We have a contract with an industrial drives brand. They sell servo drives to machine builders and want an AC servo motor to go with their 1 kW, 200 V three-phase drive: 4.78 N m at 2000 rpm, 14.3 N m peak, 3000 rpm top speed. It will turn ballscrews and belt axes with heavy tables, so they want at least 10 kg cm² of rotor inertia. Plan on 10,000 a year and an ex-works cost of about 110 dollars.

It has to drop into machines already drawn. That means a 130 mm square flange, a 110 h7 pilot 4 mm high, four M8 bolts on a 145 mm circle, and a 22 h6 shaft end that reaches 55 mm out from the mounting face, its last 50 mm at 22, with an 8 x 7 x 40 key and an M6 thread in its end. Their cables fit a nine-pin, shell-20 threaded power receptacle and their small ten-pin encoder receptacle. The drive wants 2500 lines with index at 5 V. Keep it within 165 mm behind the mounting face, 140 mm above the shaft's axis with shipping protection on, and 7.5 kg. The shaft sees 490 N sideways at the middle of the key and 150 N endways, either way. Bearings should last 20,000 hours at 2000 rpm.

These machines throw coolant and chips, so IP65 with the plugs in, in rooms up to 40 °C. All metal that people can touch must be earthed through the power plug. We're a motor shop, with winding, presswork and machining in house. Two limits: our moulders can't fill a wall thinner than 0.8 mm, and assembly is one shift with no time for shims or matched parts.

---

**Torque within 165 mm**

4.78 N m at 2000 rpm is 4.78 × 209 = 1,000 W, and the peak is three times the rated torque. Chips and coolant rule out blowing air through, and a fan would eat length, so the frame sheds the heat by itself.

The inertia target sets the rotor's shape. A steel core 71 mm across and 45 mm long, taken as solid with the shaft, weighs 1.36 kg and gives ½ × 1.36 × 3.55² = 8.6 kg cm². Ten holes take off 0.4. Ten magnets of 20 g at about 3.7 cm add 2.7, so I have about 11 before rings and sleeve. A slimmer 60 mm core has half the inertia per length and would need 25 to 30 mm more stack to reach 10 kg cm², which breaks the length limit.

The stator has 12 teeth with a coil on each, against 10 poles. Coils that span several slots cross one another at the ends, and the extra copper there makes heat but no torque. Mine stand out only 9.4 mm from the core: a 3.2 mm saddle and 6.2 mm of wire. Ten poles pass twelve teeth in 60 small cogging steps a turn, where eight would give 24 larger ones. The magnets are crowned for the same reason.

Each coil has 67 turns of 0.71 mm wire, two in series and two branches to a phase. I estimate 0.82 N m/A at peak, so 5.8 A rated and 17.4 A peak. Each branch then carries 2.9 A in 0.396 mm², or 7.3 A/mm². With an estimated 0.41 ohm a phase, hot copper loses 3 × 5.8² × 0.41 × 1.4 = 58 W.

Both cores are stamped from 0.5 mm M400-50A, 90 sheets each, clinched in the die. Whole stator rings cost less to handle than twelve separate teeth, and leave no joints in the yoke. The price is needle winding through 2.5 mm slot mouths.

For slot insulation, paper liners would leave more copper room but add twelve cut, folded and inserted pieces. I use moulded PPS-GF40 end insulators, each with a skirt that lines one side of its tooth right through the core. Two of one shape cover a tooth. The 0.8 mm wall is our moulding limit, and it costs wire section. A moulded wedge closes each slot.

The magnets are glued under a 0.3 mm stainless sleeve, with a running gap of (80 − 78.7)/2 = 0.65 mm. At 3000 rpm a magnet pulls outward with 73 N, which is under 10 MPa in the sleeve even if the glue gives up.

**A steel core in an aluminium frame**

An iron frame would put about 3 kg on a motor I estimate at 6.5 kg, so the frame is aluminium. One die casting for flange and body is tempting. But 1° of draft over 87 mm is 1.5 mm on the radius, all to be bored out, and the die is large. I take a 6063-T6 extrusion, sawn to 87 mm, between a die-cast A380 flange and rear shield. The die is cheap and the screw ports come with the profile. Its corners are recessed so that the M8 heads pass: 8 mm from bolt centre to body, for a head of 6.5 mm radius. The outside grooves save nearly 90 g.

The stator is shrunk in, 0.18 mm tight. At 100 °C aluminium outgrows steel by 11.5e-6 × 80 × 122 = 0.11 mm. The 0.07 mm left still holds over 200 N m. With the core at -0.04/+0.07 and the bore at ±0.015, the loosest pair starts at 0.125 mm and keeps 0.013 mm at 100 °C, or 37 N m, enough for the 14.3 N m peak. Heating the housing to 180 °C opens 0.28 mm for assembly.

**Shaft and bearings**

The front bearing has to pass over a 22 mm shaft, so the next common bore is 25: a sealed 6205. Its middle is 45.5 mm behind the side load and 83.5 mm ahead of the rear bearing's. It carries 490 × 129/83.5 = 757 N, and the rear 6203 carries 267 N. A 150 N pull adds to 113 N of spring preload, so the equivalent load is 0.56 × 757 + 1.9 × 263 = 924 N. With 14 kN of rating that is about 29,000 hours at 2000 rpm.

The front bearing is fixed between the flange and a screwed steel keeper. The hub stops 0.2 mm short of the bearing's face, so the keeper clamps even a ring 0.12 mm narrow, without shims, if the seat is under 0.08 mm too deep. That limit isn't in the model yet. The rear one slides in the shield against a wave washer and takes up heat growth.

In the C45 shaft, the 21.4 mm relief at the front shoulder sees 13 MPa in bending and 7 MPa in torsion. At the front bearing the bending is a little higher, still under 15 MPa. Times 4 for notches, bending and torsion together make under 80 MPa, against a fatigue strength near 250. Two turned aluminium rings on the rotor take the balancing cuts.

**Coolant out, earth through**

O-rings lie in the flange's spigot, in the shield's two spigots and under the power receptacle. Flat gaskets lie under its pedestal and the encoder receptacle. The frame screws stand outside the O-rings and need no seals. The keeper's and pedestal's screws reach inside, so they have their own. A nitrile lip seal runs on the shaft at 3.9 m/s at top speed.

Only 26 mm of housing lies behind the core, and the power receptacle's neck is 27 mm across. Set straight on the housing, it would lengthen the motor and put its solder cups over the winding's board. A die-cast pedestal lifts it 29 mm and gives the leads room.

A ring-shaped board joins the coils, with a keyed header facing a window in the housing. Three phase leads rise from its plug in an S. The two earth leads go to an M4 screw on a bare spot of the housing, with more slack than the phase leads, so they would part last. The pedestal stands on bare milled feet, and the frame joints are bare machined faces. Nine encoder wires run half round the encoder, so the cover can come away before its plug is pulled.

The encoder is a bought 48 mm optical unit on a flat of the shaft. Slots in its spring plate give 10° each way for phasing.

**Building and opening it**

Insulate, wind, solder and varnish the stator, then drop the hot housing over it. Build the rotor with its bearings, fix it in the flange from the front, and lower the housing over it on a guide. Shield, oil seal, pedestal, encoder and cover follow. Four M4 screws open the encoder. Four M3 screws free the pedestal, which then stands aside while its plug and earth screw come out. A moulded cap and sleeve protect thread and shaft in transit.

**Where it stands against the brief**

- Rated torque and speed: sized for; winding temperature at 40 °C is to be tested. 7.3 A/mm² without a fan is the price of the thick skirts. A heat balance must come first; 17 mm of length is free for more core, though at some 80 g per mm the 7.5 kg limit allows only about 12.
- Peak torque: 17.4 A by estimate, to be tested. At 3000 rpm I expect it to need about 198 V, so a low supply will clip it. Whether full peak is needed there is still to be asked of the buyer; if so, fewer turns.
- Inertia: met, over 11 kg cm².
- Flange, pilot, bolts, shaft, key, thread and both receptacles: met.
- Length: met, 148 mm of 165. Height: met, 123.5 mm of 140, over the cap's tab.
- Mass: estimated 6.5 kg, to be weighed.
- Shaft loads: met. Bearing life: met by calculation, 29,000 h; grease life to be tested.
- Encoder: met, 2500 lines with index at 5 V. The buyer has yet to confirm its reduced-wire start-up signals and both receptacles' pin orders.
- IP65 and earth continuity: to be tested.
- No shims or matched parts: met once the bearing seat's depth is limited, though phasing the encoder remains a hand step.
- 0.8 mm moulded wall: met; only the lead-ins at some edges are thinner.
- 10,000 a year: about 12 minutes a motor on one shift; station times aren't worked out.
- Cost: not costed; parts and shop hours must be summed against the 110 dollars. Extruded housing, whole-ring cores and one insulator shape serve it.

The shrink fit is the weak spot. The thinnest wall bears about 120 MPa at the nominal fit. The tightest pair, 0.265 mm, scales that to 177 MPa, over the 170 MPa minimum yield of 6063-T6, so it may yield locally. The loosest pair would let go near 110 °C if the core were no hotter than the housing. The core's limits must be narrowed, or the wall thickened and the core pinned. I'll test both extremes before release.

design.py (build123d, millimetres) builds the pieces and their assembly, and ends with product, the parts list, where each made piece names the folder of its shop programs. Part 1 of 2:

FILE: design.py
"""AC servo motor, 130 mm flange, 1 kW, 200 V, 4.78 N m at 2000 rpm, with a 2500-line encoder.

Pieces are drawn with z along the shaft and y toward the receptacles; z = 0 is the mounting face.
"""
import functools
from math import cos, hypot, radians, sin, tan

from build123d import *


# ---- Frame
FRAME = 130
HALF = FRAME / 2
BODY_LENGTH = 148
FLAT = 85  # each side, between the corner recesses
WAIST = 129  # across the floors of the corner recesses
EDGE_R = 1
BORE, LAND = 122, 120.6  # as bored, and as extruded: the stator stops on the land
UNDERCUT = (0.4, 0.1, 0.2)  # behind the land: length, depth, radius; shorter than a sheet is thick, so the bore grips them all
FRONT_JOINT, REAR_JOINT = -15, -102
HOUSING_LENGTH = FRONT_JOINT - REAR_JOINT
GROOVE_W, GROOVE_FIRST, GROOVE_PITCH = 3.5, 21.75, 5
GROOVE_DEPTHS = (4, 6, 4.5)
PORT_AT = (-37, 57)  # one of four screw ports, in a pinwheel
PORT_D, PORT_THREAD = 4, 16  # extruded small, and drilled true to the bore at both ends
DOWEL_D, DOWEL_LENGTH, DOWEL_SEAT = 6, 10, (6.2, 6.5)  # the seat is its hole in the housing
SPIGOT_H, SPIGOT_PLAY, SPIGOT_IN = 5, 0.04, 57
CORD, GLAND_W, GLAND_DEPTH, GLAND_FROM = 1.5, 2.15, 1.15, 1.35  # O-ring and its groove
LEAD_IN = (0.5, 0.9)  # radial and axial, where an O-ring enters
WINDOW, WINDOW_Z = (21, 13, 3.5), -89  # over the power plug, behind the shrink seat: width, length, corner radius
EARTH_X, EARTH_SPOT = -12.5, (9, 0.3)  # the earth screw under the pedestal, and its bare spot face
STOCK, DRAFT, CORE_DRAFT, ROOT_R = 0.5, 1, 3, 0.6  # die castings
CHAMFER, NOSE = 0.5, 0.4
EDGE_BREAK = 0.3  # on the open edges of turned faces
CAST_BREAK = EDGE_BREAK + STOCK  # the die forms it, so much deeper
CLEARANCE = {2.5: 2.9, 3: 3.4, 4: 4.5, 6: 6.6}
PITCH = {2.5: 0.45, 3: 0.5, 4: 0.7, 6: 1}

# ---- Front flange: IEC-style face, 110 h7 pilot, M8 bolts on 145
FLANGE_T, FLANGE_R, FLANGE_EDGE = 12, 13, 1
RECESS_BLEND, RECESS_EDGE = 1.2, 0.8  # at the floor and round the rim of each corner recess
FLANGE_PARTING = 1 - FLANGE_T
PILOT_D, PILOT_H, PILOT_IN = 109.98, 4, 50.5
PILOT_LIMITS = [-0.015, 0.02]  # 110 h7
BOLT_CIRCLE, BOLT_HOLE = 145, 9
SCREW_WELL = (10.6, 8)  # for the heads of the frame screws
FACE_POCKET = 7  # depth of the cored pockets in the corners
WEB_T, WEB_Z, RIB_W = 4, -6, 3
FRONT_BEARING, FRONT_BEARING_Z = (25, 52, 15), -23  # 6205
OIL_SEAL, SEAL_FACE = (25, 40, 7), PILOT_H - 1  # seal and boss stand 2 behind the shaft's shoulder, clear of a hub
KEEPER_D, KEEPER_BORE, KEEPER_T, KEEPER_CIRCLE = 76, 45, 4, 66
HUB_END = FRONT_BEARING_Z + 0.2  # short of the narrowest bearing of ISO 492, so that the keeper squeezes its outer ring
BONDED_SEAL, SEAL_WELL = (4.1, 7.2, 1), (8.5, 8)  # under the heads of the keeper screws

# ---- Rear shield: its own z = 0 is the joint with the housing
SHIELD_T = 10
NOTCH_FROM, NOTCH_DEPTH = (30.5, 50.3), 4  # seats of the frame screws
REAR_BEARING, REAR_BEARING_Z = (17, 40, 12), -105  # 6203
WAVE_ROOM, SLIDING_FIT, SHIELD_HOLE = 2, 0.02, 27
WAVES, WAVE_WIDTH, WAVE_STRIP = 4, 3.3, 0.45  # 103 N/mm: 113 N and 910 MPa from its free height of 3.1
SHIELD_WEB, SHIELD_HUB, SHIELD_POCKET = 3.5, 24.5, 2.5
ENCODER_CIRCLE, ENCODER_SCREWS, ENCODER_SEAT = 60, (0, 180), 70  # the spring plate's screws, on a bare turned face
SHIELD_BACK = REAR_JOINT - SHIELD_T

# ---- Encoder cover: its own z = 0 is the joint with the shield
COVER_LENGTH = BODY_LENGTH + SHIELD_BACK
COVER_D, COVER_RIM, COVER_FLANGE, COVER_SCREWS, EAR_W = 85.4, 33.8, 6, 67, 11
COVER_BORE, COVER_WALL = 80, 3
FINS, FIN_PITCH, FIN_T, FIN_TIP, FIN_END = 10, 5.75, 2.2, 45.2, 30.8
SEAT_W, SEAT_Y, SEAT_END = 27, 51.5, 32
SEAT_HOLE = 13.5

# ---- Receptacles
POWER_Z, POWER_TOP = -80, 117
POWER_FLANGE, POWER_FLANGE_T, POWER_SCREWS, POWER_THREAD = 38, 5, 29.4, 31.75  # MIL-DTL-5015 shell 20, 1 1/4-18
PEDESTAL_FOOT, PEDESTAL_TOP, PEDESTAL_H, PEDESTAL_R = 41, 38.5, 27.3, 4.5
PEDESTAL_WALL, PEDESTAL_ROOF = 2.5, 3
FOOT_GASKET, FOOT_GAP = 2, 1.7  # free and squeezed
# Four bare feet stand in bare spot faces of the housing: they locate and earth the pedestal, and set the gasket's squeeze
FOOT_AT, FOOT_D, FOOT_SPOT = (15.4, 8.5), 4.5, (4.9, 0.5)
PEDESTAL_Y = HALF + FOOT_GAP
POWER_Y = PEDESTAL_Y + PEDESTAL_H
POWER_NECK, NECK_GLAND = 27, 31.2  # the shell under the flange, and the recess for the O-ring round it
POWER_CUP = 10  # solder cups below the flange
SPRING_WASHER = (3.1, 5.6, 1)  # DIN 7980
SHANK_RING, SHANK_GLAND = (3, CORD), (5.1, 2)  # O-ring on each pedestal screw's plain shank, and its recess: it also seals a screw that stands off centre
POWER_PINS = {"I": (0, 0), **{name: (8.3 * cos(radians(45 * (k - 1))), 8.3 * sin(radians(45 * (k - 1)))) for k, name in enumerate("ABCDEFGH")}}
PHASE_PINS, PHASE_PIN_D, SMALL_PIN_D = "BIF", 2.4, 1.6  # insert 20-18: three contacts of size 12, six of size 16
SIGNAL_Z, SIGNAL_TOP = -131.5, 60.5
SIGNAL_FLANGE, SIGNAL_FLANGE_T, SIGNAL_SCREWS, SIGNAL_BARREL = 22.5, 1.5, 17.5, 15
SIGNAL_GASKET, SIGNAL_GAP = 1.8, 1.5
SIGNAL_WASHER = (2.6, 5.1, 0.6)  # DIN 127
SIGNAL_Y = SEAT_Y + SIGNAL_GAP
SIGNAL_CUP = 9
SIGNAL_PINS = [(x * 2.6, y * 2.6) for y, row in ((1, (-1, 0, 1)), (0, (-1.5, -0.5, 0.5, 1.5)), (-1, (-1, 0, 1))) for x in row]

# ---- Stator: 12 teeth; u runs out along a tooth and v across it
TEETH, SHEETS, SHEET_T = 12, 90, 0.5
STACK = SHEETS * SHEET_T
CORE_FRONT = -31
CORE_REAR = CORE_FRONT - STACK
STATOR_BORE = 80
SHRINK_FIT = 0.18  # 0.07 is left at 100 C and grips with over 200 N m; the housing's thinnest wall bears 120 MPa at 20 C
STATOR_LIMITS, BORE_LIMITS = [-0.04, 0.07], [-0.015, 0.015]  # of the shrink fit, which alone carries the motor's torque
TOOTH_W, SHOE_U, YOKE_U, SLOT_MOUTH, SLOT_R = 11, 42, 53.5, 2.5, 0.6
BACK_NOTCH = (7, 0.8)  # radius and depth of the stacking grooves
INTERLOCK, STATOR_LOCKS = (2, 0.25), (58.3, 6)  # half-sheared pegs that clinch each sheet to the next: diameter, height; radius, number
# Each end insulator carries a skirt that lines one side of its tooth, right through the core, and laps the insulator at the other end.
# So no joint crosses the slot: 2.5 of creepage lies between wire and steel at the laps, and 1.8 or more at the skirts' varnished edges
SKIRT_T, SKIRT_PLAY, SKIRT_LAP, SKIRT_DRAFT = 0.8, 0.1, 2, 0.6  # the wall is the thinnest that fills
SKIRT_R, SKIRT_LEAD = (1, 0.4), 0.3  # corners toward the steel and toward the coil; lead-in at its tip
WEDGE_GAP, BACK_GAP = 3.4, 0.2  # between the two skirts of a slot, at its mouth and at its back
WEDGE_HEAD, WEDGE_WEB = (WEDGE_GAP - 0.1, 1.2), (1, 11)  # width and height: the head shuts the slot, the web parts its two coils
FORMER_R, FORMER_WALL, FORMER_H, PIN_FOOT, PIN_BOSS_H = 1.2, 1.25, 11, 1.5, 7.5
FORMER_TOP = SKIRT_LAP + FORMER_R
PIN_D, PIN_LENGTH, PIN_POINT, PIN_AT = 1.5, 12.5, 0.3, (56, 4.2)
WIRE_D, COIL_BUILD = 0.71, (2.4, 6.2)  # 67 turns in layers fill 82% of this, and leave the needle a lane of 2.8
BOARD_D, BOARD_BORE, BOARD_T, PIN_HOLE = 117.4, 68, 1.6, 1.8
BOARD_Z = CORE_REAR - FORMER_H
HEADER, HEADER_Y, HEADER_PITCH = (18.6, 6.6, 16), 36, 5.7  # the power plug's socket on the board's back: width, height, length
POWER_PLUG, POWER_PLUG_Y = (17, 5, 18.5), 42
POWER_PLUG_Z = BOARD_Z - BOARD_T - HEADER[1] / 2
LEAD_PADS = {phase: (k * HEADER_PITCH, HEADER_Y + 2) for phase, k in zip("UVW", (1, 0, -1))}
TOOTH_ANGLES = [(k + 0.5) * 360 / TEETH for k in range(TEETH)]

# ---- Rotor: 10 poles
POLES, ROTOR_D, BOND = 10, 71, 0.05
MAGNET_W, MAGNET_T, MAGNET_CROWN = 19, 3.45, 21  # the crown's radius thins the poles' edges: cogging is 0.07 N m peak to peak
MAGNET_LENGTH = STACK - 0.5  # the die counts a stack off to half a sheet
POLE_RIB, ROTOR_LOCKS = 2.9, (25, 5)
CORE_SEAT, PRESS_FIT, CORE_KEY = 36, 0.04, (5, 2)
VENT_D, VENT_CIRCLE = 5, 50
CAN_T = 0.3
CAN_BORE = ROTOR_D + 2 * MAGNET_T + 4 * BOND
RING_D, RING_T, RING_RECESS = CAN_BORE + 2 * CAN_T, 3, (54, 0.5)  # the front ring stops magnets and sleeve; the recess clears the last sheet's pegs
RING_FIT = 0.09  # tighter than the core: the aluminium rings still grip when the rotor is hot
RING_BORE = CORE_SEAT + PRESS_FIT - RING_FIT

SHAFT_END, SHAFT_D, SHOULDER_Z = 55, 21.99, 5
SHAFT_LIMITS = [-0.003, 0.01]  # 22 h6
KEY, KEY_OFFSET, KEYWAY_DEPTH = (8, 7, 40), 5, 4
KEY_Z = SHAFT_END - KEY_OFFSET - KEY[2] / 2
KEY_FLOOR = round(SHAFT_D) / 2 - KEYWAY_DEPTH
KEY_ANGLE = 19
END_THREAD = (6, 20)
STUB_D, STUB_END, STUB_THREAD = 9, -129, (4, 10.5)  # encoder seat
STUB_FLAT = (3.7, 7)  # from the axis, and length: in line with the keyways, it clocks the encoder's disc to the magnets
RELIEF_W, RELIEF_DEPTH = 1.3, 0.3
SNAP_GROOVE_D, SNAP_T = 23.9, 1.2  # DIN 471
SNAP_Z = FRONT_BEARING_Z + FRONT_BEARING[2]
# Steps from the output end back: diameter, rear end
SHAFT_STEPS = [
    (SHAFT_D, SHOULDER_Z),
    (OIL_SEAL[0] - 0.05, SNAP_Z + RELIEF_W),
    (FRONT_BEARING[0] + 0.01, FRONT_BEARING_Z),
    (31, -25),
    (40, CORE_FRONT + RING_T - RING_RECESS[1]),
    (CORE_SEAT + PRESS_FIT, CORE_REAR - RING_T - 1),
    (22, REAR_BEARING_Z + REAR_BEARING[2]),
    (REAR_BEARING[0] + 0.01, REAR_BEARING_Z - 1),
    (13, -113),
    (STUB_D - 0.02, STUB_END),
]
# Keyways: width, floor from the axis, middle, length; the core's runs out at the rear
KEYWAYS = [(KEY[0] - 0.02, KEY_FLOOR, KEY_Z, KEY[2]), (CORE_KEY[0], CORE_SEAT / 2 - CORE_KEY[1], CORE_REAR + STACK / 2 - 3.5, STACK + 6 + CORE_KEY[0])]
COLLAR, KNURLED = 4, 5  # the largest step, and the seat of the core and its rings
GROUND = (0, 1, 2, 7, 9)
RELIEFS = [(0, SHOULDER_Z), (2, FRONT_BEARING_Z)] + [(k, SHAFT_STEPS[k - 1][1] - RELIEF_W) for k in (7, 9)]

# ---- Encoder: its own z = 0 is the shield's back
ENCODER_D, ENCODER_LENGTH, ENCODER_HUB = 48, 30, 14
ENCODER_BLOCK, ENCODER_GAP = 24, 2  # its bearing block, and how far that stands off the shield
SPRING_PLATE, LEG_REACH, LEG_W, LEG_H, ARM_W = 0.25, 23.5, 8, 5, 3.5
PHASE_TRIM, PLATE_WASHER = 10, (3.2, 7, 0.5)  # degrees each way in the plate's slots; ISO 7089
PLUG_Y, PLUG_H, PLUG_PITCH = 23, 8, 1.5
LUG_T, LOCK_WASHER_T = 0.6, 0.5

# ---- Shipping caps and label
CAP_RIM, CAP_D, CAP_H, CAP_TOP, CAP_PARTING, CAP_TAB = 36.5, (33.8, 34.7), 18.3, 2.2, 0.3, 9
SLEEVE_FROM, SLEEVE_END, SLEEVE_WALL, SLEEVE_DRAFT = 6, 59, 1, 0.6
CAP_PLAY, CAP_GRIP, CAP_BEAD = 0.05, 0.22, (-9, -11)  # the cap is clear under its lid; a bead where the skirt can stretch grips the thread
SLEEVE_PLAY, SLEEVE_GRIP, SLEEVE_RIB = 0.14, 0.38, 30  # three ribs grip so much of the shaft: by 0.38 at its tip, and still by 0.07 at their start
RIDGE_W, RIDGE_H = 11.6, 18.4
LABEL, LABEL_Z = (40, 28, 0.2), -30.3


def polar(r, angle):
    return r * cos(radians(angle)), r * sin(radians(angle))


def turned(point, angle):
    c, s = polar(1, angle)
    return point[0] * c - point[1] * s, point[0] * s + point[1] * c


def four(point):
    return [turned(point, 90 * k) for k in range(4)]


def square(side):
    return four((side / 2, side / 2))


def lean(depth, angle):
    return depth * tan(radians(angle))


PORTS = four(PORT_AT)
SPARE_PORTS = four((-PORT_AT[0], PORT_AT[1]))
DOWEL_AT = SPARE_PORTS[0]
BOLTS = four(polar(BOLT_CIRCLE / 2, 45))
KEEPER_SCREWS = four(polar(KEEPER_CIRCLE / 2, 45))
ENCODER_HOLES = [polar(ENCODER_CIRCLE / 2, a) for a in ENCODER_SCREWS]
FEET = [(a * FOOT_AT[0], b * FOOT_AT[1]) for a in (-1, 1) for b in (-1, 1)]
COIL_PINS = [turned((PIN_AT[0], side * PIN_AT[1]), a) for a in TOOTH_ANGLES for side in (-1, 1)]


def outline(corners, plane=Plane.XY):
    """A face through corners (a, b) or (a, b, radius)."""
    with BuildSketch(plane) as face:
        Polygon(*[c[:2] for c in corners], align=None)
        for corner in corners:
            if len(corner) > 2:
                fillet(face.vertices().sort_by_distance((*corner[:2], 0))[0], corner[2])
    return face.sketch


def section(corners):
    """Half a section through the axis, from corners (r, z) or (r, z, radius)."""
    return outline(corners, Plane.XZ)


def inside_corners(part):
    """The edges at which two faces meet in a hollow corner."""
    sides = {}
    for face in part.faces():
        for edge in face.edges():
            sides.setdefault(edge, []).append((face.normal_at(edge @ 0.5), edge % 0.5))
    return ShapeList(edge for edge, ((normal, way), *others) in sides.items() if others and normal.cross(way).dot(others[0][0]) > 0.25)


def blind_hole(d, depth, drill, drill_depth, point=0.3):
    """A thread or seat of d, on the hole of its drill, from z = 0 down."""
    with BuildPart() as hole:
        revolve(section([(0, 0), (d / 2, 0), (d / 2, -depth), (drill / 2, -depth), (drill / 2, -drill_depth), (0, -drill_depth - point * drill)]))
    return hole.part


def tapped(d, depth):
    return blind_hole(d, depth, d - PITCH[d], depth + 3 * PITCH[d])


def dowel_hole():
    return blind_hole(DOWEL_D, DOWEL_LENGTH / 2, DOWEL_D - 0.2, DOWEL_LENGTH / 2 + 0.6, point=0)


def boss(d, height):
    """A drafted boss standing on z = 0, d across at its top."""
    with BuildPart() as cone:
        Cone(d / 2 + lean(height, CORE_DRAFT), d / 2, height, align=(Align.CENTER, Align.CENTER, Align.MIN))
    return cone.part


def rim_break(openings, way):
    """The chamfer round cored openings that are sketched on a face's stock; way is +1 or -1 along z, into the casting."""
    with BuildPart() as flare:
        for opening in openings.faces():
            extrude(Face(opening.outer_wire().offset_2d(CAST_BREAK)), CAST_BREAK + 0.2, dir=(0, 0, way), taper=45)
    return flare.part


def spigot_stock(d, face, way, outer):
    """What the lathe takes off round a spigot for a bore of d, with its O-ring groove; way is +1 or -1 along z."""
    r = (d - SPIGOT_PLAY) / 2
    root = d / 2 - GLAND_DEPTH
    corners = [(outer, 0), (r, 0, NOSE), (r, GLAND_FROM), (root, GLAND_FROM), (root, GLAND_FROM + GLAND_W), (r, GLAND_FROM + GLAND_W),
               (r, SPIGOT_H - CHAMFER), (r - CHAMFER, SPIGOT_H), (r - 7, SPIGOT_H), (r - 7, SPIGOT_H + 1), (outer, SPIGOT_H + 1)]
    return section([(c[0], face + way * c[1], *c[2:]) for c in corners])


def frame_outline(z=0):
    """The body's cross: four flats, and corners recessed for the mounting bolts."""
    with BuildSketch(Plane.XY.offset(z)) as cross:
        Rectangle(FRAME, FLAT)
        Rectangle(FLAT, FRAME)
        Circle(WAIST / 2)
        fillet(cross.vertices(), EDGE_R)
    return cross.sketch


# ======================================================================== frame

def housing_profile(bore):
    """The extrusion. The top has two grooves a side, to leave room for the pedestal."""
    with BuildSketch() as profile:
        add(frame_outline())
        for turn in range(0, 360, 90):
            for k, depth in enumerate(GROOVE_DEPTHS):
                if turn or k:
                    with Locations(Rot(Z=turn)), Locations(*[(side * (GROOVE_FIRST + k * GROOVE_PITCH), HALF) for side in (-1, 1)]):
                        RectangleRounded(GROOVE_W, 2 * depth, 0.8, mode=Mode.SUBTRACT)
        fillet([v for v in profile.vertices() if max(abs(v.X), abs(v.Y)) > HALF - 0.01 and min(abs(v.X), abs(v.Y)) < FLAT / 2 - 2], 0.4)
        Circle(bore / 2, mode=Mode.SUBTRACT)
        with Locations(*PORTS, *SPARE_PORTS):
            Circle(PORT_D / 2, mode=Mode.SUBTRACT)
    return profile.sketch


SEAT_DEPTH = SPIGOT_H + 1  # of the bores that take a spigot
PEDESTAL_PLANE = Plane((0, HALF, POWER_Z - REAR_JOINT), x_dir=(1, 0, 0), z_dir=(0, 1, 0))
PORT_DEPTH = PORT_THREAD + 3 * PITCH[6]


def stator_seat():
    """Corners (r, z) from the bore's lead-in to the land, with the undercut that lets the first sheet lie flat."""
    r, floor, (length, depth, radius) = BORE / 2, CORE_FRONT - REAR_JOINT, UNDERCUT
    return [(r, LEAD_IN[1]), (r, floor - length), (r + depth, floor - length + depth), (r + depth, floor, radius), (r - 2, floor)]


def make_housing():
    """z = 0 is its rear end."""
    r, (radial, axial), front = BORE / 2, LEAD_IN, HOUSING_LENGTH
    with BuildPart() as housing:
        extrude(housing_profile(LAND), HOUSING_LENGTH)
        revolve(section([(r - 2, 0), (r + radial, 0), *stator_seat()]), mode=Mode.SUBTRACT)
        revolve(section([(r - 2, front), (r + radial, front), (r, front - axial), (r, front - SEAT_DEPTH, NOSE), (r - 2, front - SEAT_DEPTH)]), mode=Mode.SUBTRACT)
        for end, tilt in ((0, 180), (HOUSING_LENGTH, 0)):
            with Locations(*[Location((x, y, end), (tilt, 0, 0)) for x, y in PORTS]):
                add(blind_hole(6, PORT_THREAD, 6 - PITCH[6], PORT_DEPTH, point=0), mode=Mode.SUBTRACT)
            with Locations(Location((*DOWEL_AT, end), (tilt, 0, 0))):
                Cylinder(DOWEL_SEAT[0] / 2, DOWEL_SEAT[1], align=(Align.CENTER, Align.CENTER, Align.MAX), mode=Mode.SUBTRACT)
        with BuildSketch(PEDESTAL_PLANE), Locations((0, POWER_Z - WINDOW_Z)):
            RectangleRounded(*WINDOW)
        extrude(amount=-8, mode=Mode.SUBTRACT)
        chamfer(housing.edges(Select.LAST).group_by(Axis.Y)[-1], CHAMFER)
        with Locations(PEDESTAL_PLANE):
            with Locations(*square(POWER_SCREWS)):
                Hole(3 / 2, 8)
            with Locations(*FEET):
                Hole(FOOT_SPOT[0] / 2, FOOT_SPOT[1])
            with Locations((EARTH_X, 0)):
                CounterBoreHole(4 / 2, EARTH_SPOT[0] / 2, EARTH_SPOT[1], 8)
    return housing.part


SEAL_Z = SEAL_FACE - OIL_SEAL[2]
SEAL_WALL = (17.5, 22, -6)  # behind the seal: its hole, the relief for the snap ring, the relief's floor


def face_pockets():
    """Cored out of the mounting face between rim, pilot and screws"""
    with BuildSketch(Plane.XY.offset(STOCK)) as pockets:
        Rectangle(FRAME - 6, FRAME - 6)
        Circle(SPIGOT_IN + 1.2, mode=Mode.SUBTRACT)
        with PolarLocations(HALF, 4):
            Rectangle(20, 8, mode=Mode.SUBTRACT)
        with Locations(*BOLTS):
            Circle(BOLT_HOLE / 2 + 2.8, mode=Mode.SUBTRACT)
        with Locations(*[Rot(Z=turn) * Pos(*BOLTS[1]) for turn in range(0, 360, 90)]):
            Rectangle(15, RIB_W, align=(Align.MAX, Align.CENTER), mode=Mode.SUBTRACT)
        with Locations(*[Rot(Z=turn) * Pos(*PORT_AT) for turn in range(0, 360, 90)]):
            Polygon((8.3, 8), (8.3, -8), (0, -15), (-12, -4), (-8.3, -2), (-8.3, 8), align=None, mode=Mode.SUBTRACT)
        corners = pockets.vertices().group_by(lambda v: round(hypot(v.X, v.Y)))[-1]
        fillet(pockets.vertices() - corners, 1.2)
        fillet(pockets.vertices().group_by(lambda v: round(hypot(v.X, v.Y)))[-1], FLANGE_R - 5)
    return pockets.sketch


def corner_recess():
    """What a corner of the flange lacks behind its plate: the housing's recess runs on to there, and ends in a blend."""
    with BuildPart() as recess:
        with BuildSketch(Plane.XY.offset(-FLANGE_T)) as corner:
            with Locations((FLAT / 2, FLAT / 2)):
                Rectangle(HALF, HALF, align=Align.MIN)
            Circle(WAIST / 2, mode=Mode.SUBTRACT)
            fillet(corner.vertices().sort_by_distance((0, 0, 0))[:2], 2 * EDGE_R)
        extrude(amount=-5, taper=-DRAFT)
        fillet(recess.edges().group_by(Axis.Z)[-1], RECESS_BLEND)
    return recess.part


@functools.cache
def flange_casting():
    front, back = PILOT_H + STOCK, FRONT_JOINT - SPIGOT_H - STOCK
    hub_end, seat, seal = HUB_END - STOCK, FRONT_BEARING[1] / 2, OIL_SEAL[1] / 2
    hole, relief, floor = SEAL_WALL
    with BuildPart() as casting:
        for end in (STOCK, FRONT_JOINT - STOCK):
            with BuildSketch(Plane.XY.offset(FLANGE_PARTING)):
                RectangleRounded(FRAME, FRAME, FLANGE_R)
            extrude(amount=end - FLANGE_PARTING, taper=DRAFT)
        chamfer(casting.edges().group_by(Axis.Z)[-1], FLANGE_EDGE + STOCK)
        with PolarLocations(0, 4):
            add(corner_recess(), mode=Mode.SUBTRACT)
        behind_parting = casting.edges().filter_by_position(Axis.Z, FRONT_JOINT, -FLANGE_T + 0.01)
        fillet([e for e in behind_parting if max(abs(e.center().X), abs(e.center().Y)) > HALF - FLANGE_R / 2], RECESS_EDGE)
        pilot, spigot = PILOT_D / 2 + STOCK, BORE / 2 + STOCK
        revolve(section([(0, front), (pilot - 0.1, front), (pilot + 0.1, 0), (spigot + 0.1, FRONT_JOINT), (spigot - 0.1, back), (0, back)]))
        # Dished web with eight ribs, inside the pilot
        dish, nose = PILOT_IN + 0.3, seal + 4.8
        revolve(section([(dish + CAST_BREAK, front), (dish, front - CAST_BREAK), (PILOT_IN, -1, 1.5), (39, WEB_Z, 4), (seat + 1.5, WEB_Z, 1.5), (nose, SEAL_FACE - EDGE_BREAK),
                         (nose - CAST_BREAK, SEAL_FACE + STOCK), (0, SEAL_FACE + STOCK), (0, front)]), mode=Mode.SUBTRACT)
        with BuildSketch(Plane.XY.offset(WEB_Z - 1)):
            with PolarLocations(38, 8, 22.5):
                Rectangle(28, RIB_W + 0.6)
        extrude(amount=2 - WEB_Z, taper=CORE_DRAFT)
        # Room for the coil ends, bearing hub and the keeper's bosses
        revolve(section([(SPIGOT_IN + 0.4, back), (SPIGOT_IN, -9, 4), (54.5, -5, 2), (51, -5, 4), (40, WEB_Z - WEB_T, 4), (0, WEB_Z - WEB_T), (0, back)]), mode=Mode.SUBTRACT)
        revolve(section([(0, WEB_Z - 1), (seat + 7, WEB_Z - 1), (seat + 7, WEB_Z - WEB_T), (seat + 5, WEB_Z - WEB_T, 1.5), (seat + 4.4, hub_end), (0, hub_end)]))
        with Locations(Plane.XY.offset(WEB_Z - 1).rotated((180, 0, 0))), Locations(*KEEPER_SCREWS):
            add(boss(9, WEB_Z - 1 - hub_end))
        revolve(section([(0, front), (seal - 0.3, front), (seal - 0.7, SEAL_Z + STOCK, 0.8), (hole - 0.1, SEAL_Z + STOCK), (hole + 0.1, floor), (relief - 0.1, floor, 0.8),
                         (relief + 0.1, SNAP_Z - STOCK), (seat - 0.85, SNAP_Z - STOCK, 0.8), (seat - 0.25, hub_end), (0, hub_end)]), mode=Mode.SUBTRACT)
        extrude(face_pockets(), -FACE_POCKET - STOCK, taper=CORE_DRAFT, mode=Mode.SUBTRACT)
        for places, z, (d, depth) in ((PORTS, STOCK, SCREW_WELL), (BOLTS, STOCK, (BOLT_HOLE - 1.8, FLANGE_T)), (KEEPER_SCREWS, STOCK, SEAL_WELL),
                                      (KEEPER_SCREWS, -SEAL_WELL[1], (3.4, FLANGE_T))):
            with Locations(*[Location((x, y, z), (180, 0, 0)) for x, y in places]):
                add(boss(d, z + depth), mode=Mode.SUBTRACT)
        fillet(inside_corners(casting.part), ROOT_R)
        add(rim_break(face_pockets(), -1), mode=Mode.SUBTRACT)
        for places, r in ((PORTS, SCREW_WELL[0] / 2 + lean(SCREW_WELL[1], CORE_DRAFT)), (BOLTS, BOLT_HOLE / 2)):
            with Locations(*[(x, y, STOCK) for x, y in places]):
                Cone(r + CAST_BREAK - 2, r + CAST_BREAK, 2, align=(Align.CENTER, Align.CENTER, Align.MAX), mode=Mode.SUBTRACT)
    return casting.part


def make_front_flange():
    pilot, seat, seal = PILOT_D / 2, FRONT_BEARING[1] / 2, OIL_SEAL[1] / 2
    with BuildPart() as flange:
        add(flange_casting())
        # Mounting face, pilot and seal seat
        revolve(section([(FRAME, 0), (pilot, 0, NOSE), (pilot, PILOT_H - CHAMFER), (pilot - CHAMFER, PILOT_H), (PILOT_IN - 1, PILOT_H), (PILOT_IN - 1, SEAL_FACE),
                         (seal + CHAMFER, SEAL_FACE), (seal, SEAL_FACE - 1), (seal, SEAL_Z, NOSE), (0, SEAL_Z), (0, PILOT_H + 1), (FRAME, PILOT_H + 1)]), mode=Mode.SUBTRACT)
        # Spigot, hub face and bearing seat
        revolve(spigot_stock(BORE, FRONT_JOINT, -1, FRAME), mode=Mode.SUBTRACT)
        revolve(section([(0, SNAP_Z), (seat, SNAP_Z, NOSE), (seat, HUB_END + CHAMFER), (seat + CHAMFER, HUB_END), (40, HUB_END), (40, HUB_END - 1), (0, HUB_END - 1)]), mode=Mode.SUBTRACT)
        for places, d in ((BOLTS, BOLT_HOLE), (PORTS, CLEARANCE[6]), (KEEPER_SCREWS, CLEARANCE[4])):
            with Locations(*places):
                Hole(d / 2)
        with Locations(*[Location((x, y, -FLANGE_T), (180, 0, 0)) for x, y in BOLTS]):
            CounterSinkHole(BOLT_HOLE / 2, BOLT_HOLE / 2 + EDGE_BREAK, 1, 90)
        with Locations(Location((*DOWEL_AT, FRONT_JOINT), (180, 0, 0))):
            add(dowel_hole(), mode=Mode.SUBTRACT)
    return flange.part


REAR_SEAT = (REAR_BEARING_Z - REAR_JOINT - WAVE_ROOM, REAR_BEARING_Z - REAR_JOINT + REAR_BEARING[2] + CHAMFER)  # floor and mouth
COVER_THREAD, ENCODER_THREAD = 8, 7  # depths in the shield


def back_pockets():
    """Cored out of the shield's back along its rim"""
    with BuildSketch(Plane.XY.offset(-SHIELD_T - STOCK)) as pockets:
        Rectangle(FRAME - 6, FLAT - 6)
        Rectangle(FLAT - 6, FRAME - 6)
        Circle(SPIGOT_IN + 1.8, mode=Mode.SUBTRACT)
        with Locations(*[Rot(Z=turn) * Pos(3 - NOTCH_FROM[0], HALF) for turn in range(0, 360, 90)]):
            Rectangle(15, 45, align=(Align.MAX, Align.CENTER), mode=Mode.SUBTRACT)
        fillet(pockets.vertices(), 1.5)
    return pockets.sketch


def screw_notches(z):
    """The seats of the frame screws, as wide as their draft makes them at z."""
    more = lean(NOTCH_DEPTH - SHIELD_T - z, CORE_DRAFT)
    with BuildSketch(Plane.XY.offset(z)) as notches:
        with Locations(*[Rot(Z=turn) for turn in range(0, 360, 90)]), Locations((more - NOTCH_FROM[0], NOTCH_FROM[1] - more)):
            RectangleRounded(22, 22, 6 + more, align=(Align.MAX, Align.MIN))
    return notches.sketch


@functools.cache
def shield_casting():
    back, web, seat = -SHIELD_T - STOCK, SHIELD_WEB - SHIELD_T, REAR_BEARING[1] / 2
    floor, mouth = REAR_SEAT
    spigot, cover, top = BORE / 2 + STOCK, COVER_BORE / 2 + STOCK, SPIGOT_H + STOCK
    with BuildPart() as casting:
        extrude(frame_outline(STOCK), back - STOCK, taper=DRAFT)
        chamfer(casting.edges().group_by(Axis.Z)[0], CAST_BREAK)
        extrude(screw_notches(NOTCH_DEPTH - SHIELD_T), -NOTCH_DEPTH - 1, taper=-CORE_DRAFT, mode=Mode.SUBTRACT)
        revolve(section([(0, top), (spigot - 0.1, top), (spigot + 0.1, 0), (cover + 0.1, -SHIELD_T), (cover - 0.1, -SHIELD_T - top), (0, -SHIELD_T - top)]))
        # Encoder seat, motor room and bearing hub
        revolve(section([(0, back), (cover - 5, back, 1), (cover - 4.6, -SHIELD_T - top), (0, -SHIELD_T - top)]), mode=Mode.SUBTRACT)
        revolve(section([(SPIGOT_IN + 0.3, top), (SPIGOT_IN - 0.3, web, 2), (0, web), (0, top)]), mode=Mode.SUBTRACT)
        revolve(section([(0, web - 1), (SHIELD_HUB + 3, web - 1), (SHIELD_HUB + 3, web), (SHIELD_HUB + 0.6, web, 1.5), (SHIELD_HUB, mouth + STOCK), (0, mouth + STOCK)]))
        with BuildSketch(Plane.XY.offset(web - 1)):
            with PolarLocations(40.5, 8):
                Rectangle(36, RIB_W + 0.6)
        extrude(amount=7, taper=CORE_DRAFT)
        with BuildSketch(Plane.XY.offset(web - 1)):
            with Locations(*[Rot(Z=turn) * Pos(ENCODER_CIRCLE / 2 + 4, 0) for turn in ENCODER_SCREWS]):
                SlotOverall(13, 8, align=(Align.MAX, Align.CENTER))
        extrude(amount=9, taper=CORE_DRAFT)
        extrude(back_pockets(), SHIELD_POCKET + STOCK, taper=CORE_DRAFT, mode=Mode.SUBTRACT)
        with Locations(*[(x, y, web - 1) for x, y in square(COVER_SCREWS)]):
            add(boss(8, 5 - web))
        revolve(section([(0, mouth + STOCK), (seat - 0.25, mouth + STOCK), (seat - 0.85, floor + STOCK, 0.8), (SHIELD_HOLE / 2 + 0.15, floor + STOCK),
                         (SHIELD_HOLE / 2 - 0.15, back), (0, back)]), mode=Mode.SUBTRACT)
        fillet(inside_corners(casting.part), ROOT_R)
        for openings in (back_pockets(), screw_notches(back)):
            add(rim_break(openings, 1), mode=Mode.SUBTRACT)
    return casting.part


def make_rear_shield():
    seat, (floor, mouth) = (REAR_BEARING[1] + SLIDING_FIT) / 2, REAR_SEAT  # the outer ring slides
    with BuildPart() as shield:
        add(shield_casting())
        revolve(spigot_stock(BORE, 0, 1, FRAME), mode=Mode.SUBTRACT)
        revolve(spigot_stock(COVER_BORE, -SHIELD_T, -1, FRAME), mode=Mode.SUBTRACT)
        revolve(section([(0, -SHIELD_T), (ENCODER_SEAT / 2, -SHIELD_T, NOSE), (ENCODER_SEAT / 2, -SHIELD_T - 2), (0, -SHIELD_T - 2)]), mode=Mode.SUBTRACT)
        revolve(section([(0, floor), (seat, floor, NOSE), (seat, mouth - CHAMFER), (seat + CHAMFER, mouth), (30, mouth), (30, mouth + 1), (0, mouth + 1)]), mode=Mode.SUBTRACT)
        with Locations(*PORTS):
            Hole(CLEARANCE[6] / 2)
        for places, d, depth in ((square(COVER_SCREWS), 4, COVER_THREAD), (ENCODER_HOLES, 3, ENCODER_THREAD)):
            with Locations(*[Location((x, y, -SHIELD_T), (180, 0, 0)) for x, y in places]):
                add(tapped(d, depth), mode=Mode.SUBTRACT)
        with Locations(DOWEL_AT):
            add(dowel_hole(), mode=Mode.SUBTRACT)
    return shield.part


SEAT_PLANE = Plane((0, SEAT_Y, SIGNAL_Z - SHIELD_BACK), x_dir=(1, 0, 0), z_dir=(0, 1, 0))
SEAT_THREAD = 6


def cover_room():
    """The hollow of the encoder cover."""
    inner = COVER_BORE / 2 - 0.4
    with BuildPart() as room:
        revolve(section([(0, STOCK), (inner, STOCK), (inner - 0.8, COVER_WALL - COVER_RIM, 2), (28, COVER_WALL - COVER_LENGTH), (0, COVER_WALL - COVER_LENGTH)]))
    return room.part


def seat_core(beyond):
    """The cored way from the receptacle's seat into the cover, from so far above the seat."""
    with BuildPart() as core:
        with Locations(SEAT_PLANE.offset(-15)):
            Cone(SEAT_HOLE / 2, SEAT_HOLE / 2 + lean(15 + beyond, 2), 15 + beyond, align=(Align.CENTER, Align.CENTER, Align.MIN))
    return core.part


def cover_fin():
    """One fin, along y, with its round tip at y = 0."""
    with BuildPart() as fin:
        with BuildSketch(Plane.XY.offset(1 - COVER_FLANGE)):
            SlotOverall(16, FIN_T, rotation=90, align=(Align.MAX, Align.CENTER))
        extrude(amount=COVER_FLANGE - 1 - FIN_END, taper=DRAFT)
        fillet(fin.edges().group_by(Axis.Z)[0], 0.5)
    return fin.part


@functools.cache
def cover_casting():
    drum, comb, tips = COVER_D / 2, (FINS - 1) * FIN_PITCH + FIN_T + 3 * ROOT_R, 2 * FIN_TIP + 3 * ROOT_R
    offsets = [(k - (FINS - 1) / 2) * FIN_PITCH for k in range(FINS)]
    with BuildPart() as casting:
        with BuildSketch(Plane.XY.offset(STOCK)) as plate:
            RectangleRounded(COVER_SCREWS + EAR_W, COVER_SCREWS + EAR_W, EAR_W / 2)
            Rectangle(tips, comb)
            Rectangle(comb, tips)
            fillet([v for v in plate.vertices() if min(abs(v.X), abs(v.Y)) < comb / 2 + 0.1], 1.2)
        extrude(amount=-COVER_FLANGE - STOCK, taper=DRAFT)
        revolve(section([(0, -1), (drum, -1), (drum - lean(COVER_RIM, DRAFT), -COVER_RIM, 2), (28, -COVER_LENGTH), (0, -COVER_LENGTH)]))
        with Locations(*[Rot(Z=turn) * Pos(x, FIN_TIP) for turn in range(0, 360, 90) for x in offsets if turn or abs(x) > SEAT_W / 2 + 3]):
            add(cover_fin())
        fillet(inside_corners(casting.part), ROOT_R)
        with BuildSketch(Plane.XY.offset(STOCK)):
            with Locations((0, SEAT_Y + 0.3 + lean(SEAT_END, DRAFT))):
                RectangleRounded(SEAT_W + 0.6, 16, 1, align=(Align.CENTER, Align.MAX))
        extrude(amount=-SEAT_END - STOCK, taper=DRAFT)
        fillet(inside_corners(casting.part).filter_by_position(Axis.Z, -FIN_END, -COVER_FLANGE - 1), ROOT_R)
        # The seat is cored from the joint face
        with BuildSketch(Plane.XY.offset(STOCK)), Locations((0, SEAT_Y - 5.5)):
            RectangleRounded(SEAT_W - 6, 6, 2)
        extrude(amount=-8, taper=CORE_DRAFT, mode=Mode.SUBTRACT)
        fillet(casting.edges(Select.LAST).group_by(Axis.Z)[0], ROOT_R)
        add(cover_room(), mode=Mode.SUBTRACT)
        add(seat_core(2), mode=Mode.SUBTRACT)
    return casting.part


def make_encoder_cover():
    r, (radial, axial) = COVER_BORE / 2, LEAD_IN
    with BuildPart() as cover:
        add(cover_casting())
        revolve(section([(0, 1), (HALF, 1), (HALF, 0), (r + radial, 0), (r, -axial), (r, -SEAT_DEPTH, NOSE), (0, -SEAT_DEPTH)]), mode=Mode.SUBTRACT)
        with Locations(SEAT_PLANE):
            Box(2 * SEAT_W, 2 * SEAT_END, 2, align=(Align.CENTER, Align.CENTER, Align.MIN), mode=Mode.SUBTRACT)
            with Locations(*square(SIGNAL_SCREWS)):
                add(tapped(2.5, SEAT_THREAD), mode=Mode.SUBTRACT)
        with Locations(*square(COVER_SCREWS)):
            Hole(CLEARANCE[4] / 2)
    return cover.part


FOOT_H = FOOT_GAP + FOOT_SPOT[1]
CEILING = PEDESTAL_H - PEDESTAL_ROOF


@functools.cache
def pedestal_casting():
    """A cup, open toward the housing; z = 0 lies on its gasket."""
    top, room, root = PEDESTAL_H + STOCK, PEDESTAL_FOOT - 2 * PEDESTAL_WALL, FOOT_D + 2 * lean(FOOT_H, CORE_DRAFT)
    with BuildPart() as casting:
        for z in (0, top):
            inset = (PEDESTAL_FOOT - PEDESTAL_TOP) / 2 * z / PEDESTAL_H
            with BuildSketch(Plane.XY.offset(z)):
                RectangleRounded(PEDESTAL_FOOT - 2 * inset, PEDESTAL_FOOT - 2 * inset, PEDESTAL_R - inset)
        loft()
        # A rib on the wall carries each foot
        with BuildSketch():
            RectangleRounded(room, room, PEDESTAL_R - PEDESTAL_WALL)
            with Locations(*[Pos(x, y) * Rot(Z=180 * (x < 0)) * Pos(X=-root / 2 - 0.1) for x, y in FEET]):
                SlotOverall(12, root + 0.2, align=(Align.MIN, Align.CENTER), mode=Mode.SUBTRACT)
        extrude(amount=CEILING, taper=1.5, mode=Mode.SUBTRACT)
        fillet(inside_corners(casting.part), ROOT_R)
        with Locations(*[Location((x, y, 0), (180, 0, 0)) for x, y in FEET]):
            add(boss(FOOT_D - 2 * lean(STOCK, CORE_DRAFT), FOOT_H + STOCK))
        for places, d, depth in (([(0, 0)], POWER_NECK + 0.4, PEDESTAL_ROOF), (square(POWER_SCREWS), CLEARANCE[3], PEDESTAL_ROOF), (square(POWER_SCREWS), *SHANK_GLAND)):
            with Locations(*[Location((x, y, top), (180, 0, 0)) for x, y in places]):
                add(boss(d, depth + STOCK), mode=Mode.SUBTRACT)
    return casting.part


def make_pedestal():
    """Top and feet are milled and stay bare: the screws clamp receptacle, pedestal and housing metal to metal."""
    with BuildPart() as pedestal:
        add(pedestal_casting())
        split(bisect_by=Plane.XY.offset(PEDESTAL_H), keep=Keep.BOTTOM)
        split(bisect_by=Plane.XY.offset(-FOOT_H), keep=Keep.TOP)
        with Locations((0, 0, PEDESTAL_H)):
            Hole(NECK_GLAND / 2, GLAND_DEPTH)
    return pedestal.part


def make_pedestal_gasket():
    """The pedestal's feet locate it."""
    with BuildPart() as gasket:
        with BuildSketch():
            RectangleRounded(PEDESTAL_FOOT + 0.8, PEDESTAL_FOOT + 0.8, PEDESTAL_R)
            RectangleRounded(POWER_SCREWS + CLEARANCE[3], POWER_SCREWS + CLEARANCE[3], CLEARANCE[3] / 2, mode=Mode.SUBTRACT)
            RectangleRounded(*[2 * v + FOOT_SPOT[0] for v in FOOT_AT], FOOT_SPOT[0] / 2, mode=Mode.SUBTRACT)
        extrude(amount=FOOT_GASKET)
    return gasket.part


def make_bearing_keeper():
    with BuildPart() as keeper:
        with BuildSketch():
            Circle(KEEPER_D / 2)
            Circle(KEEPER_BORE / 2, mode=Mode.SUBTRACT)
            with Locations(*KEEPER_SCREWS):
                Circle(4 / 2, mode=Mode.SUBTRACT)
        extrude(amount=KEEPER_T)
    return keeper.part


def make_label():
    with BuildPart() as label:
        with BuildSketch():
            RectangleRounded(*LABEL[:2], 2)
        extrude(amount=LABEL[2])
    return label.part


# ======================================================================== stator

HALF_PITCH = 180 / TEETH
WEDGE_LENGTH = STACK + 2 * SKIRT_LAP


def across(u, gap):
    """How far across its tooth, at u, one of two like things may reach to leave this gap in the slot's middle."""
    return (u * sin(radians(HALF_PITCH)) - gap / 2) / cos(radians(HALF_PITCH))


def slot_wall():
    """Corners along the wall of the slot on +x, from one shoe's lip to the other's."""
    side = [turned(p, -HALF_PITCH) for p in ((SHOE_U, across(SHOE_U, SLOT_MOUTH)), (SHOE_U, TOOTH_W / 2), (YOKE_U, TOOTH_W / 2))]
    return [*side, (YOKE_U / cos(radians(HALF_PITCH)), 0), *[(x, -y) for x, y in side[::-1]]]


def slot_corners():
    first, *wall, last = slot_wall()
    inside = STATOR_BORE / 2 - 2
    return [(inside, first[1]), (*first, 0.3), *[(*p, SLOT_R) for p in wall], (*last, 0.3), (inside, last[1])]


WEDGE_X = slot_wall()[0][0]  # the wedge rests on the two shoes' lips


def lock_places(radius, count, start=0):
    return [polar(radius, start + k * 360 / count) for k in range(count)]


STATOR_PEGS, ROTOR_PEGS = lock_places(*STATOR_LOCKS), lock_places(*ROTOR_LOCKS, 90)


def make_lamination(sheet, pegs):
    # The die parts the stacks by piercing a stack's rearmost sheet where it pegs the others; that sheet is drawn like them
    d, height = INTERLOCK
    with BuildPart() as lamination:
        extrude(sheet, SHEET_T)
        with Locations(*pegs):
            Cylinder(d / 2, height, align=(Align.CENTER, Align.CENTER, Align.MAX))
            with Locations((0, 0, SHEET_T)):
                Cylinder(d / 2, height, align=(Align.CENTER, Align.CENTER, Align.MAX), mode=Mode.SUBTRACT)
    return lamination.part


def stator_sheet():
    radius, depth = BACK_NOTCH
    with BuildSketch() as sheet:
        Circle((BORE + SHRINK_FIT) / 2)
        Circle(STATOR_BORE / 2, mode=Mode.SUBTRACT)
        with PolarLocations(0, TEETH):
            add(outline(slot_corners()), mode=Mode.SUBTRACT)
        with PolarLocations(BORE / 2 - depth + radius, TEETH, HALF_PITCH):
            Circle(radius, mode=Mode.SUBTRACT)
    return sheet.sketch


def make_stator_lamination():
    return make_lamination(stator_sheet(), STATOR_PEGS)


def make_slot_wedge():
    """Lies along x, with z = 0 on the shoes; it is pushed in between two skirts after winding."""
    with BuildPart() as wedge:
        with BuildSketch() as head:
            Rectangle(WEDGE_LENGTH, WEDGE_HEAD[0])
            chamfer(head.vertices(), 0.7)
        extrude(amount=WEDGE_HEAD[1])
        with BuildSketch(Plane.XY.offset(WEDGE_HEAD[1])):
            SlotOverall(WEDGE_LENGTH - 1, WEDGE_WEB[0])
        extrude(amount=WEDGE_WEB[1] - WEDGE_HEAD[1], taper=0.55)
        fillet(inside_corners(wedge.part), 0.3)
    return wedge.part


LINING = SKIRT_PLAY + SKIRT_T
COIL_IN, COIL_OUT, COIL_HALF = SHOE_U + LINING, YOKE_U - LINING, TOOTH_W / 2 + LINING


def skirt_face(inset, radius):
    """Corners along shoe, tooth and yoke on the tooth's +y side, so far off the steel; the legs open toward +y by their draft."""
    shoe, yoke, web = SHOE_U + inset, YOKE_U - inset, TOOTH_W / 2 + inset
    lip, back = across(shoe, WEDGE_GAP), across(yoke, BACK_GAP)
    return [(shoe, lip), (shoe + lean(lip - web, SKIRT_DRAFT), web, radius), (yoke - lean(back - web, SKIRT_DRAFT), web, radius), (yoke, back)]


def skirt_section(z, inset):
    """The channel that a coil's side lies in, with its back so far off the steel."""
    return outline(skirt_face(inset, SKIRT_R[0]) + skirt_face(LINING, SKIRT_R[1])[::-1], Plane.XY.offset(z))

def make_end_insulator():
    """Stands on the end of the tooth that lies along +x; that seat has no draft. Two of them, turned end for end, sheathe the tooth."""
    side, tip = TOOTH_W / 2, -STACK - SKIRT_LAP
    with BuildPart() as insulator:
        extrude(outline([(-side, 0), (side, 0), (side - 0.04, FORMER_TOP, FORMER_R), (0.04 - side, FORMER_TOP, FORMER_R)], Plane.YZ.offset(SHOE_U - 0.5)),
                YOKE_U - SHOE_U + 1, dir=(1, 0, 0))
        for u, width, height in ((SHOE_U - FORMER_WALL / 2, 18, 7.5), (YOKE_U + FORMER_WALL / 2, 25, FORMER_H)):
            with BuildSketch(), Locations((u, 0)):
                RectangleRounded(FORMER_WALL, width, 0.4)
            extrude(amount=height, taper=0.6)
        fillet(inside_corners(insulator.part), 0.4)
        # The skirt: its root in saddle and flanges, its length, and its lead-in
        extrude(skirt_section(0, -FORMER_WALL / 2), SKIRT_LAP, dir=(0, 0, 1))
        extrude(skirt_section(0, SKIRT_PLAY), -tip - SKIRT_LEAD, dir=(0, 0, -1))
        loft([skirt_section(tip + SKIRT_LEAD, SKIRT_PLAY), skirt_section(tip, SKIRT_PLAY + SKIRT_LEAD)], ruled=True)
        with BuildSketch(), Locations((PIN_AT[0], 0)):
            Rectangle(3, 2 * PIN_AT[1])
        extrude(amount=PIN_FOOT, taper=0.6)
        with Locations(*[(PIN_AT[0], way * PIN_AT[1]) for way in (-1, 1)]):
            Cone(2, 1.85, PIN_BOSS_H, align=(Align.CENTER, Align.CENTER, Align.MIN))
        with Locations(*[(PIN_AT[0], way * PIN_AT[1], PIN_FOOT) for way in (-1, 1)]):
            Cylinder((PIN_D - 0.014) / 2, PIN_BOSS_H, align=(Align.CENTER, Align.CENTER, Align.MIN), mode=Mode.SUBTRACT)
        # Notches that lead the coil's ends to the pins
        with BuildSketch(Plane.XY.offset(PIN_BOSS_H)), Locations(*[(YOKE_U + FORMER_WALL / 2, way * PIN_AT[1]) for way in (-1, 1)]):
            Rectangle(4, 2)
        extrude(amount=FORMER_H, taper=-2, mode=Mode.SUBTRACT)
    return insulator.part


def make_terminal_pin():
    """Its foot is knurled, to bite in the insulator."""
    with BuildPart() as pin:
        Cylinder(PIN_D / 2, PIN_LENGTH, align=(Align.CENTER, Align.CENTER, Align.MIN))
        chamfer(pin.edges().filter_by(GeomType.CIRCLE), PIN_POINT)
    return pin.part


def make_coil():
    """On the tooth along +x; z = 0 is the core's rear end, and the two ends are wrapped round the pins there."""
    # Its 67 turns are one solid
    length, ends = STACK + 2 * FORMER_TOP, (COIL_IN + 0.1, COIL_OUT - 0.1)
    with BuildPart() as coil:
        for u, build in zip(ends, COIL_BUILD):
            with BuildSketch(Plane.YZ.offset(u)), Locations((0, -STACK / 2)):
                RectangleRounded(2 * (COIL_HALF + build), length + 2 * build, FORMER_R + build)
        loft()
        with BuildSketch(Plane.YZ.offset(COIL_IN)), Locations((0, -STACK / 2)):
            RectangleRounded(2 * COIL_HALF, length, FORMER_R)
        extrude(amount=COIL_OUT - COIL_IN, mode=Mode.SUBTRACT)
        chamfer([edge for face in coil.faces().filter_by(Axis.X) for edge in face.inner_wires().edges()], WIRE_D / 3)
        with Locations(*[(PIN_AT[0], side * PIN_AT[1], PIN_BOSS_H) for side in (-1, 1)]):
            with Locations((0, 0, WIRE_D / 2 + 0.1)):
                Cylinder(WIRE_D / 2, 5, rotation=(0, -90, 0), align=(Align.CENTER, Align.CENTER, Align.MIN))
            Cylinder(PIN_D / 2 + WIRE_D, 2 * WIRE_D, align=(Align.CENTER, Align.CENTER, Align.MIN))
            Cylinder(PIN_D / 2 + 0.02, 2 * WIRE_D, align=(Align.CENTER, Align.CENTER, Align.MIN), mode=Mode.SUBTRACT)
    return coil.part


def make_star_board():
    with BuildPart() as board:
        with BuildSketch():
            Circle(BOARD_D / 2)
            Circle(BOARD_BORE / 2, mode=Mode.SUBTRACT)
            with Locations(*COIL_PINS, *LEAD_PADS.values()):
                Circle(PIN_HOLE / 2, mode=Mode.SUBTRACT)
        extrude(amount=BOARD_T)
    return board.part


# ======================================================================== rotor

def shaft_contour(side, stock=0):
    """Corners (r, z) from one end up to the collar: side 1 is the output end, -1 the encoder's. Ground steps may keep stock."""
    ends = [SHAFT_END] + [z for _, z in SHAFT_STEPS]
    corners, last = [], 0
    for k in range(COLLAR + 1) if side > 0 else range(len(SHAFT_STEPS) - 1, COLLAR - 1, -1):
        r, z = SHAFT_STEPS[k][0] / 2, ends[k if side > 0 else k + 1]
        more = stock * (k in GROUND)
        radial, axial = [(1, 1), (0.3, 1), (0.1, 0.3)][k] if k < 3 else (0.4, 1) if k in (*GROUND, KNURLED) else (0.3, 0.3)
        shoulder = r - radial - last
        if shoulder < NOSE:
            corners.append((last, z + side * shoulder * axial / radial))
        else:
            corners += [(last, z) if k - side in GROUND else (last, z, NOSE)] * bool(last) + [(r - radial, z)]
        corners.append((r + more, z - side * axial * (1 + more / radial)))
        last = r + more
    return corners


def make_shaft():
    with BuildPart() as shaft:
        revolve(section([(0, SHAFT_END), *shaft_contour(1), *shaft_contour(-1)[::-1], (0, STUB_END)]))
        for d, z in [(SHAFT_STEPS[k][0] - 2 * RELIEF_DEPTH, z) for k, z in RELIEFS] + [(SNAP_GROOVE_D, SNAP_Z)]:
            revolve(section([(d / 2, z), (d / 2 + 1, z), (d / 2 + 1, z + RELIEF_W), (d / 2, z + RELIEF_W)]), mode=Mode.SUBTRACT)
        for width, floor, z, length in KEYWAYS:
            with BuildSketch(Plane((0, floor, z), x_dir=(0, 0, 1), z_dir=(0, 1, 0))):
                SlotOverall(length, width)
            extrude(amount=5, mode=Mode.SUBTRACT)
        with Locations((0, STUB_FLAT[0], STUB_END)):
            Box(STUB_D, 2, STUB_FLAT[1], align=(Align.CENTER, Align.MIN, Align.MIN), mode=Mode.SUBTRACT)
        for end, (d, depth) in ((Pos(Z=SHAFT_END), END_THREAD), (Location((0, 0, STUB_END), (180, 0, 0)), STUB_THREAD)):
            with Locations(end):
                add(tapped(d, depth), mode=Mode.SUBTRACT)
                # 60 degree centre, for turning and grinding
                Cone(d / 2 - 0.5, d / 2 + 0.75, 1.25 / tan(radians(30)), align=(Align.CENTER, Align.CENTER, Align.MAX), mode=Mode.SUBTRACT)
    return shaft.part


def rotor_sheet():
    """Ribs between the poles space the magnets; a tab in the bore keys it to the shaft."""
    with BuildSketch() as sheet:
        Circle(ROTOR_D / 2)
        with PolarLocations(ROTOR_D / 2, POLES):
            RectangleRounded(2, POLE_RIB, 0.3)
        Circle(CORE_SEAT / 2, mode=Mode.SUBTRACT)
        with Locations((0, CORE_SEAT / 2)):
            RectangleRounded(CORE_KEY[0] - 0.1, 2 * CORE_KEY[1] - 0.4, 0.3)
        with PolarLocations(VENT_CIRCLE / 2, POLES):
            Circle(VENT_D / 2, mode=Mode.SUBTRACT)
    return sheet.sketch


def make_rotor_lamination():
    return make_lamination(rotor_sheet(), ROTOR_PEGS)


def make_magnet():
    """On the pole along +x. The chamfered ends of its crown lead the sleeve on."""
    inner = ROTOR_D / 2 + BOND
    with BuildPart() as magnet:
        with BuildSketch():
            with Locations((inner + MAGNET_T - MAGNET_CROWN, 0)):
                Circle(MAGNET_CROWN)
            Rectangle(ROTOR_D, MAGNET_W, align=(Align.MIN, Align.CENTER), mode=Mode.INTERSECT)
            Circle(inner, mode=Mode.SUBTRACT)
        extrude(amount=MAGNET_LENGTH)
        chamfer(magnet.edges().filter_by(GeomType.CIRCLE).group_by(SortBy.RADIUS)[0], CHAMFER)
    return magnet.part


def make_magnet_sleeve():
    """It touches only the magnets' crowns, and its seam lies in the glue between two of them."""
    with BuildPart() as sleeve:
        with BuildSketch():
            Circle(CAN_BORE / 2 + CAN_T)
            Circle(CAN_BORE / 2, mode=Mode.SUBTRACT)
        extrude(amount=MAGNET_LENGTH)
    return sleeve.part


def make_balance_ring():
    bore, rim, recess, floor = RING_BORE / 2, RING_D / 2, RING_RECESS[0] / 2, RING_T - RING_RECESS[1]
    with BuildPart() as ring:
        revolve(section([(bore, 0), (rim, 0), (rim, RING_T), (recess, RING_T), (recess, floor, NOSE), (bore + NOSE, floor), (bore, floor - NOSE)]))
    return ring.part


# ======================================================================== shipping caps

def make_power_cap():
    """z = 0 lies on the receptacle's mouth; the bead is wider than the thread's pitch, and rides on its crests."""
    skirt, thread, (upper, lower) = CAP_TOP - CAP_H, POWER_THREAD / 2, CAP_BEAD
    clear, bead = thread + CAP_PLAY, thread - CAP_GRIP
    with BuildPart() as cap:
        revolve(section([(0, 0), (clear, 0, 0.5), (clear + 0.15, upper + 1.5), (bead, upper), (bead + 0.04, lower), (clear + 0.05, lower - 1.5), (clear + 0.12, skirt + 0.6),
                         (clear + 0.35, skirt), (CAP_D[0] / 2, skirt), (CAP_D[1] / 2, CAP_PARTING, 0.5), (CAP_RIM / 2, CAP_PARTING), (CAP_RIM / 2 - 0.04, CAP_TOP, 0.3), (0, CAP_TOP)]))
        with BuildSketch(Plane.YZ), Locations((0, CAP_TOP - 0.2)):
            Circle(CAP_TAB / 2)
            Rectangle(CAP_TAB, CAP_TAB, align=(Align.CENTER, Align.MAX), mode=Mode.SUBTRACT)
        tab = extrude(amount=1, both=True, mode=Mode.PRIVATE)
        with BuildSketch(Plane.XY.offset(CAP_TOP - 0.2)):
            Rectangle(1.6, 2 * CAP_TAB)
        add(tab & extrude(amount=CAP_TAB, taper=2, mode=Mode.PRIVATE))
        fillet(inside_corners(cap.part), 0.5)
    return cap.part


def sleeve_outline(wall, z):
    """The shaft sleeve with its ridge for the key, z from its mouth and so far inside its skin."""
    inset = wall + lean(z, SLEEVE_DRAFT)
    r = SHAFT_D / 2 + SLEEVE_PLAY + lean(SHAFT_END - 1 - SLEEVE_FROM, SLEEVE_DRAFT) + SLEEVE_WALL - inset
    with BuildSketch(Plane.XY.offset(z)) as mouth:
        Circle(r)
        RectangleRounded(RIDGE_W - 2 * inset, RIDGE_H - inset, 2.4 - inset, align=(Align.CENTER, Align.MIN))
        fillet(mouth.vertices().filter_by_position(Axis.Y, r / 2, r), 0.5 + inset)
    return mouth.sketch


def sleeve_room():
    """The sleeve's hollow, less three round ribs that begin in a point."""
    end, start, rib = SLEEVE_END - SLEEVE_FROM, SHAFT_END - 1 - SLEEVE_RIB - SLEEVE_FROM, 1
    crest = SHAFT_D / 2 - SLEEVE_GRIP + lean(SLEEVE_RIB, SLEEVE_DRAFT)
    with BuildPart() as room:
        loft([sleeve_outline(SLEEVE_WALL, z) for z in (0, end - SLEEVE_WALL)])
        with Locations((0, 0, start)), PolarLocations(crest + rib, 3, -90):
            Cone(rib, rib + lean(end - start, SLEEVE_DRAFT), end - start, align=(Align.CENTER, Align.CENTER, Align.MIN), mode=Mode.SUBTRACT)
            Cone(0.1, rib, 5, align=(Align.CENTER, Align.CENTER, Align.MAX), mode=Mode.SUBTRACT)
    return room.part


def make_shaft_sleeve():
    with BuildPart() as sleeve:
        loft([sleeve_outline(0, z) for z in (0, SLEEVE_END - SLEEVE_FROM)])
        fillet(sleeve.edges().group_by(Axis.Z)[-1], 1.2)
        add(sleeve_room(), mode=Mode.SUBTRACT)
    return sleeve.part


# ======================================================================== bought parts

def make_cap_screw(d, length):
    """ISO 4762."""
    head, key = {2.5: (4.5, 2), 3: (5.5, 2.5), 4: (7, 3), 6: (10, 5)}[d]
    tip = min(0.12 * d, 0.6)
    with BuildPart() as screw:
        revolve(section([(0, -length), (d / 2 - tip, -length), (d / 2, tip - length), (d / 2, 0), (head / 2, 0), (head / 2, 0.9 * d), (0.45 * head, d), (0, d)]))
        with BuildSketch(Plane.XY.offset(d)):
            RegularPolygon(key / 2, 6, major_radius=False)
        extrude(amount=-0.55 * d, mode=Mode.SUBTRACT)
    return screw.part


def make_lock_washer():
    """DIN 6797 A for M4, pressed flat."""
    with BuildPart() as washer:
        with BuildSketch():
            Circle(8 / 2)
            Circle(4.3 / 2, mode=Mode.SUBTRACT)
            with PolarLocations(8 / 2, 8):
                Rectangle(2, 1.2, mode=Mode.SUBTRACT)
        extrude(amount=LOCK_WASHER_T)
    return washer.part


def make_washer(bore, outside, thickness, split=0):
    with BuildPart() as washer:
        with BuildSketch():
            Circle(outside / 2)
            Circle(bore / 2, mode=Mode.SUBTRACT)
            if split:
                Rectangle(split, outside, align=(Align.CENTER, Align.MIN), mode=Mode.SUBTRACT)
        extrude(amount=thickness)
    return washer.part


def make_dowel(d, length):
    """ISO 2338 m6: 0.01 tight in its reamed hole."""
    with BuildPart() as dowel:
        Cylinder(d / 2, length, align=(Align.CENTER, Align.CENTER, Align.MIN))
        chamfer(dowel.edges().filter_by(GeomType.CIRCLE), 0.1 * d)
    return dowel.part


def make_bearing_ring(size, outer):
    # Both seals and the row of balls, which runs in the inner ring's groove, are one with the outer ring
    bore, outside, width = size
    land, ball, corner = bore / 2 + 0.16 * (outside - bore), 0.15 * (outside - bore), 0.6
    if outer:
        rim, lip = outside / 2, outside / 2 - 0.12 * (outside - bore)
        half = [(land + 0.3, 0.4), (lip, 0.4), (lip, 0), (rim - corner, 0), (rim, corner)]
    else:
        half = [(bore / 2, corner), (bore / 2 + corner, 0), (land, 0)]
    with BuildPart() as ring:
        revolve(section(half + [(r, width - z) for r, z in half[::-1]]))
        with Locations((0, 0, width / 2)):
            Torus((bore + outside) / 4, ball + 0.02 * (not outer), mode=Mode.ADD if outer else Mode.SUBTRACT)
    return ring.part
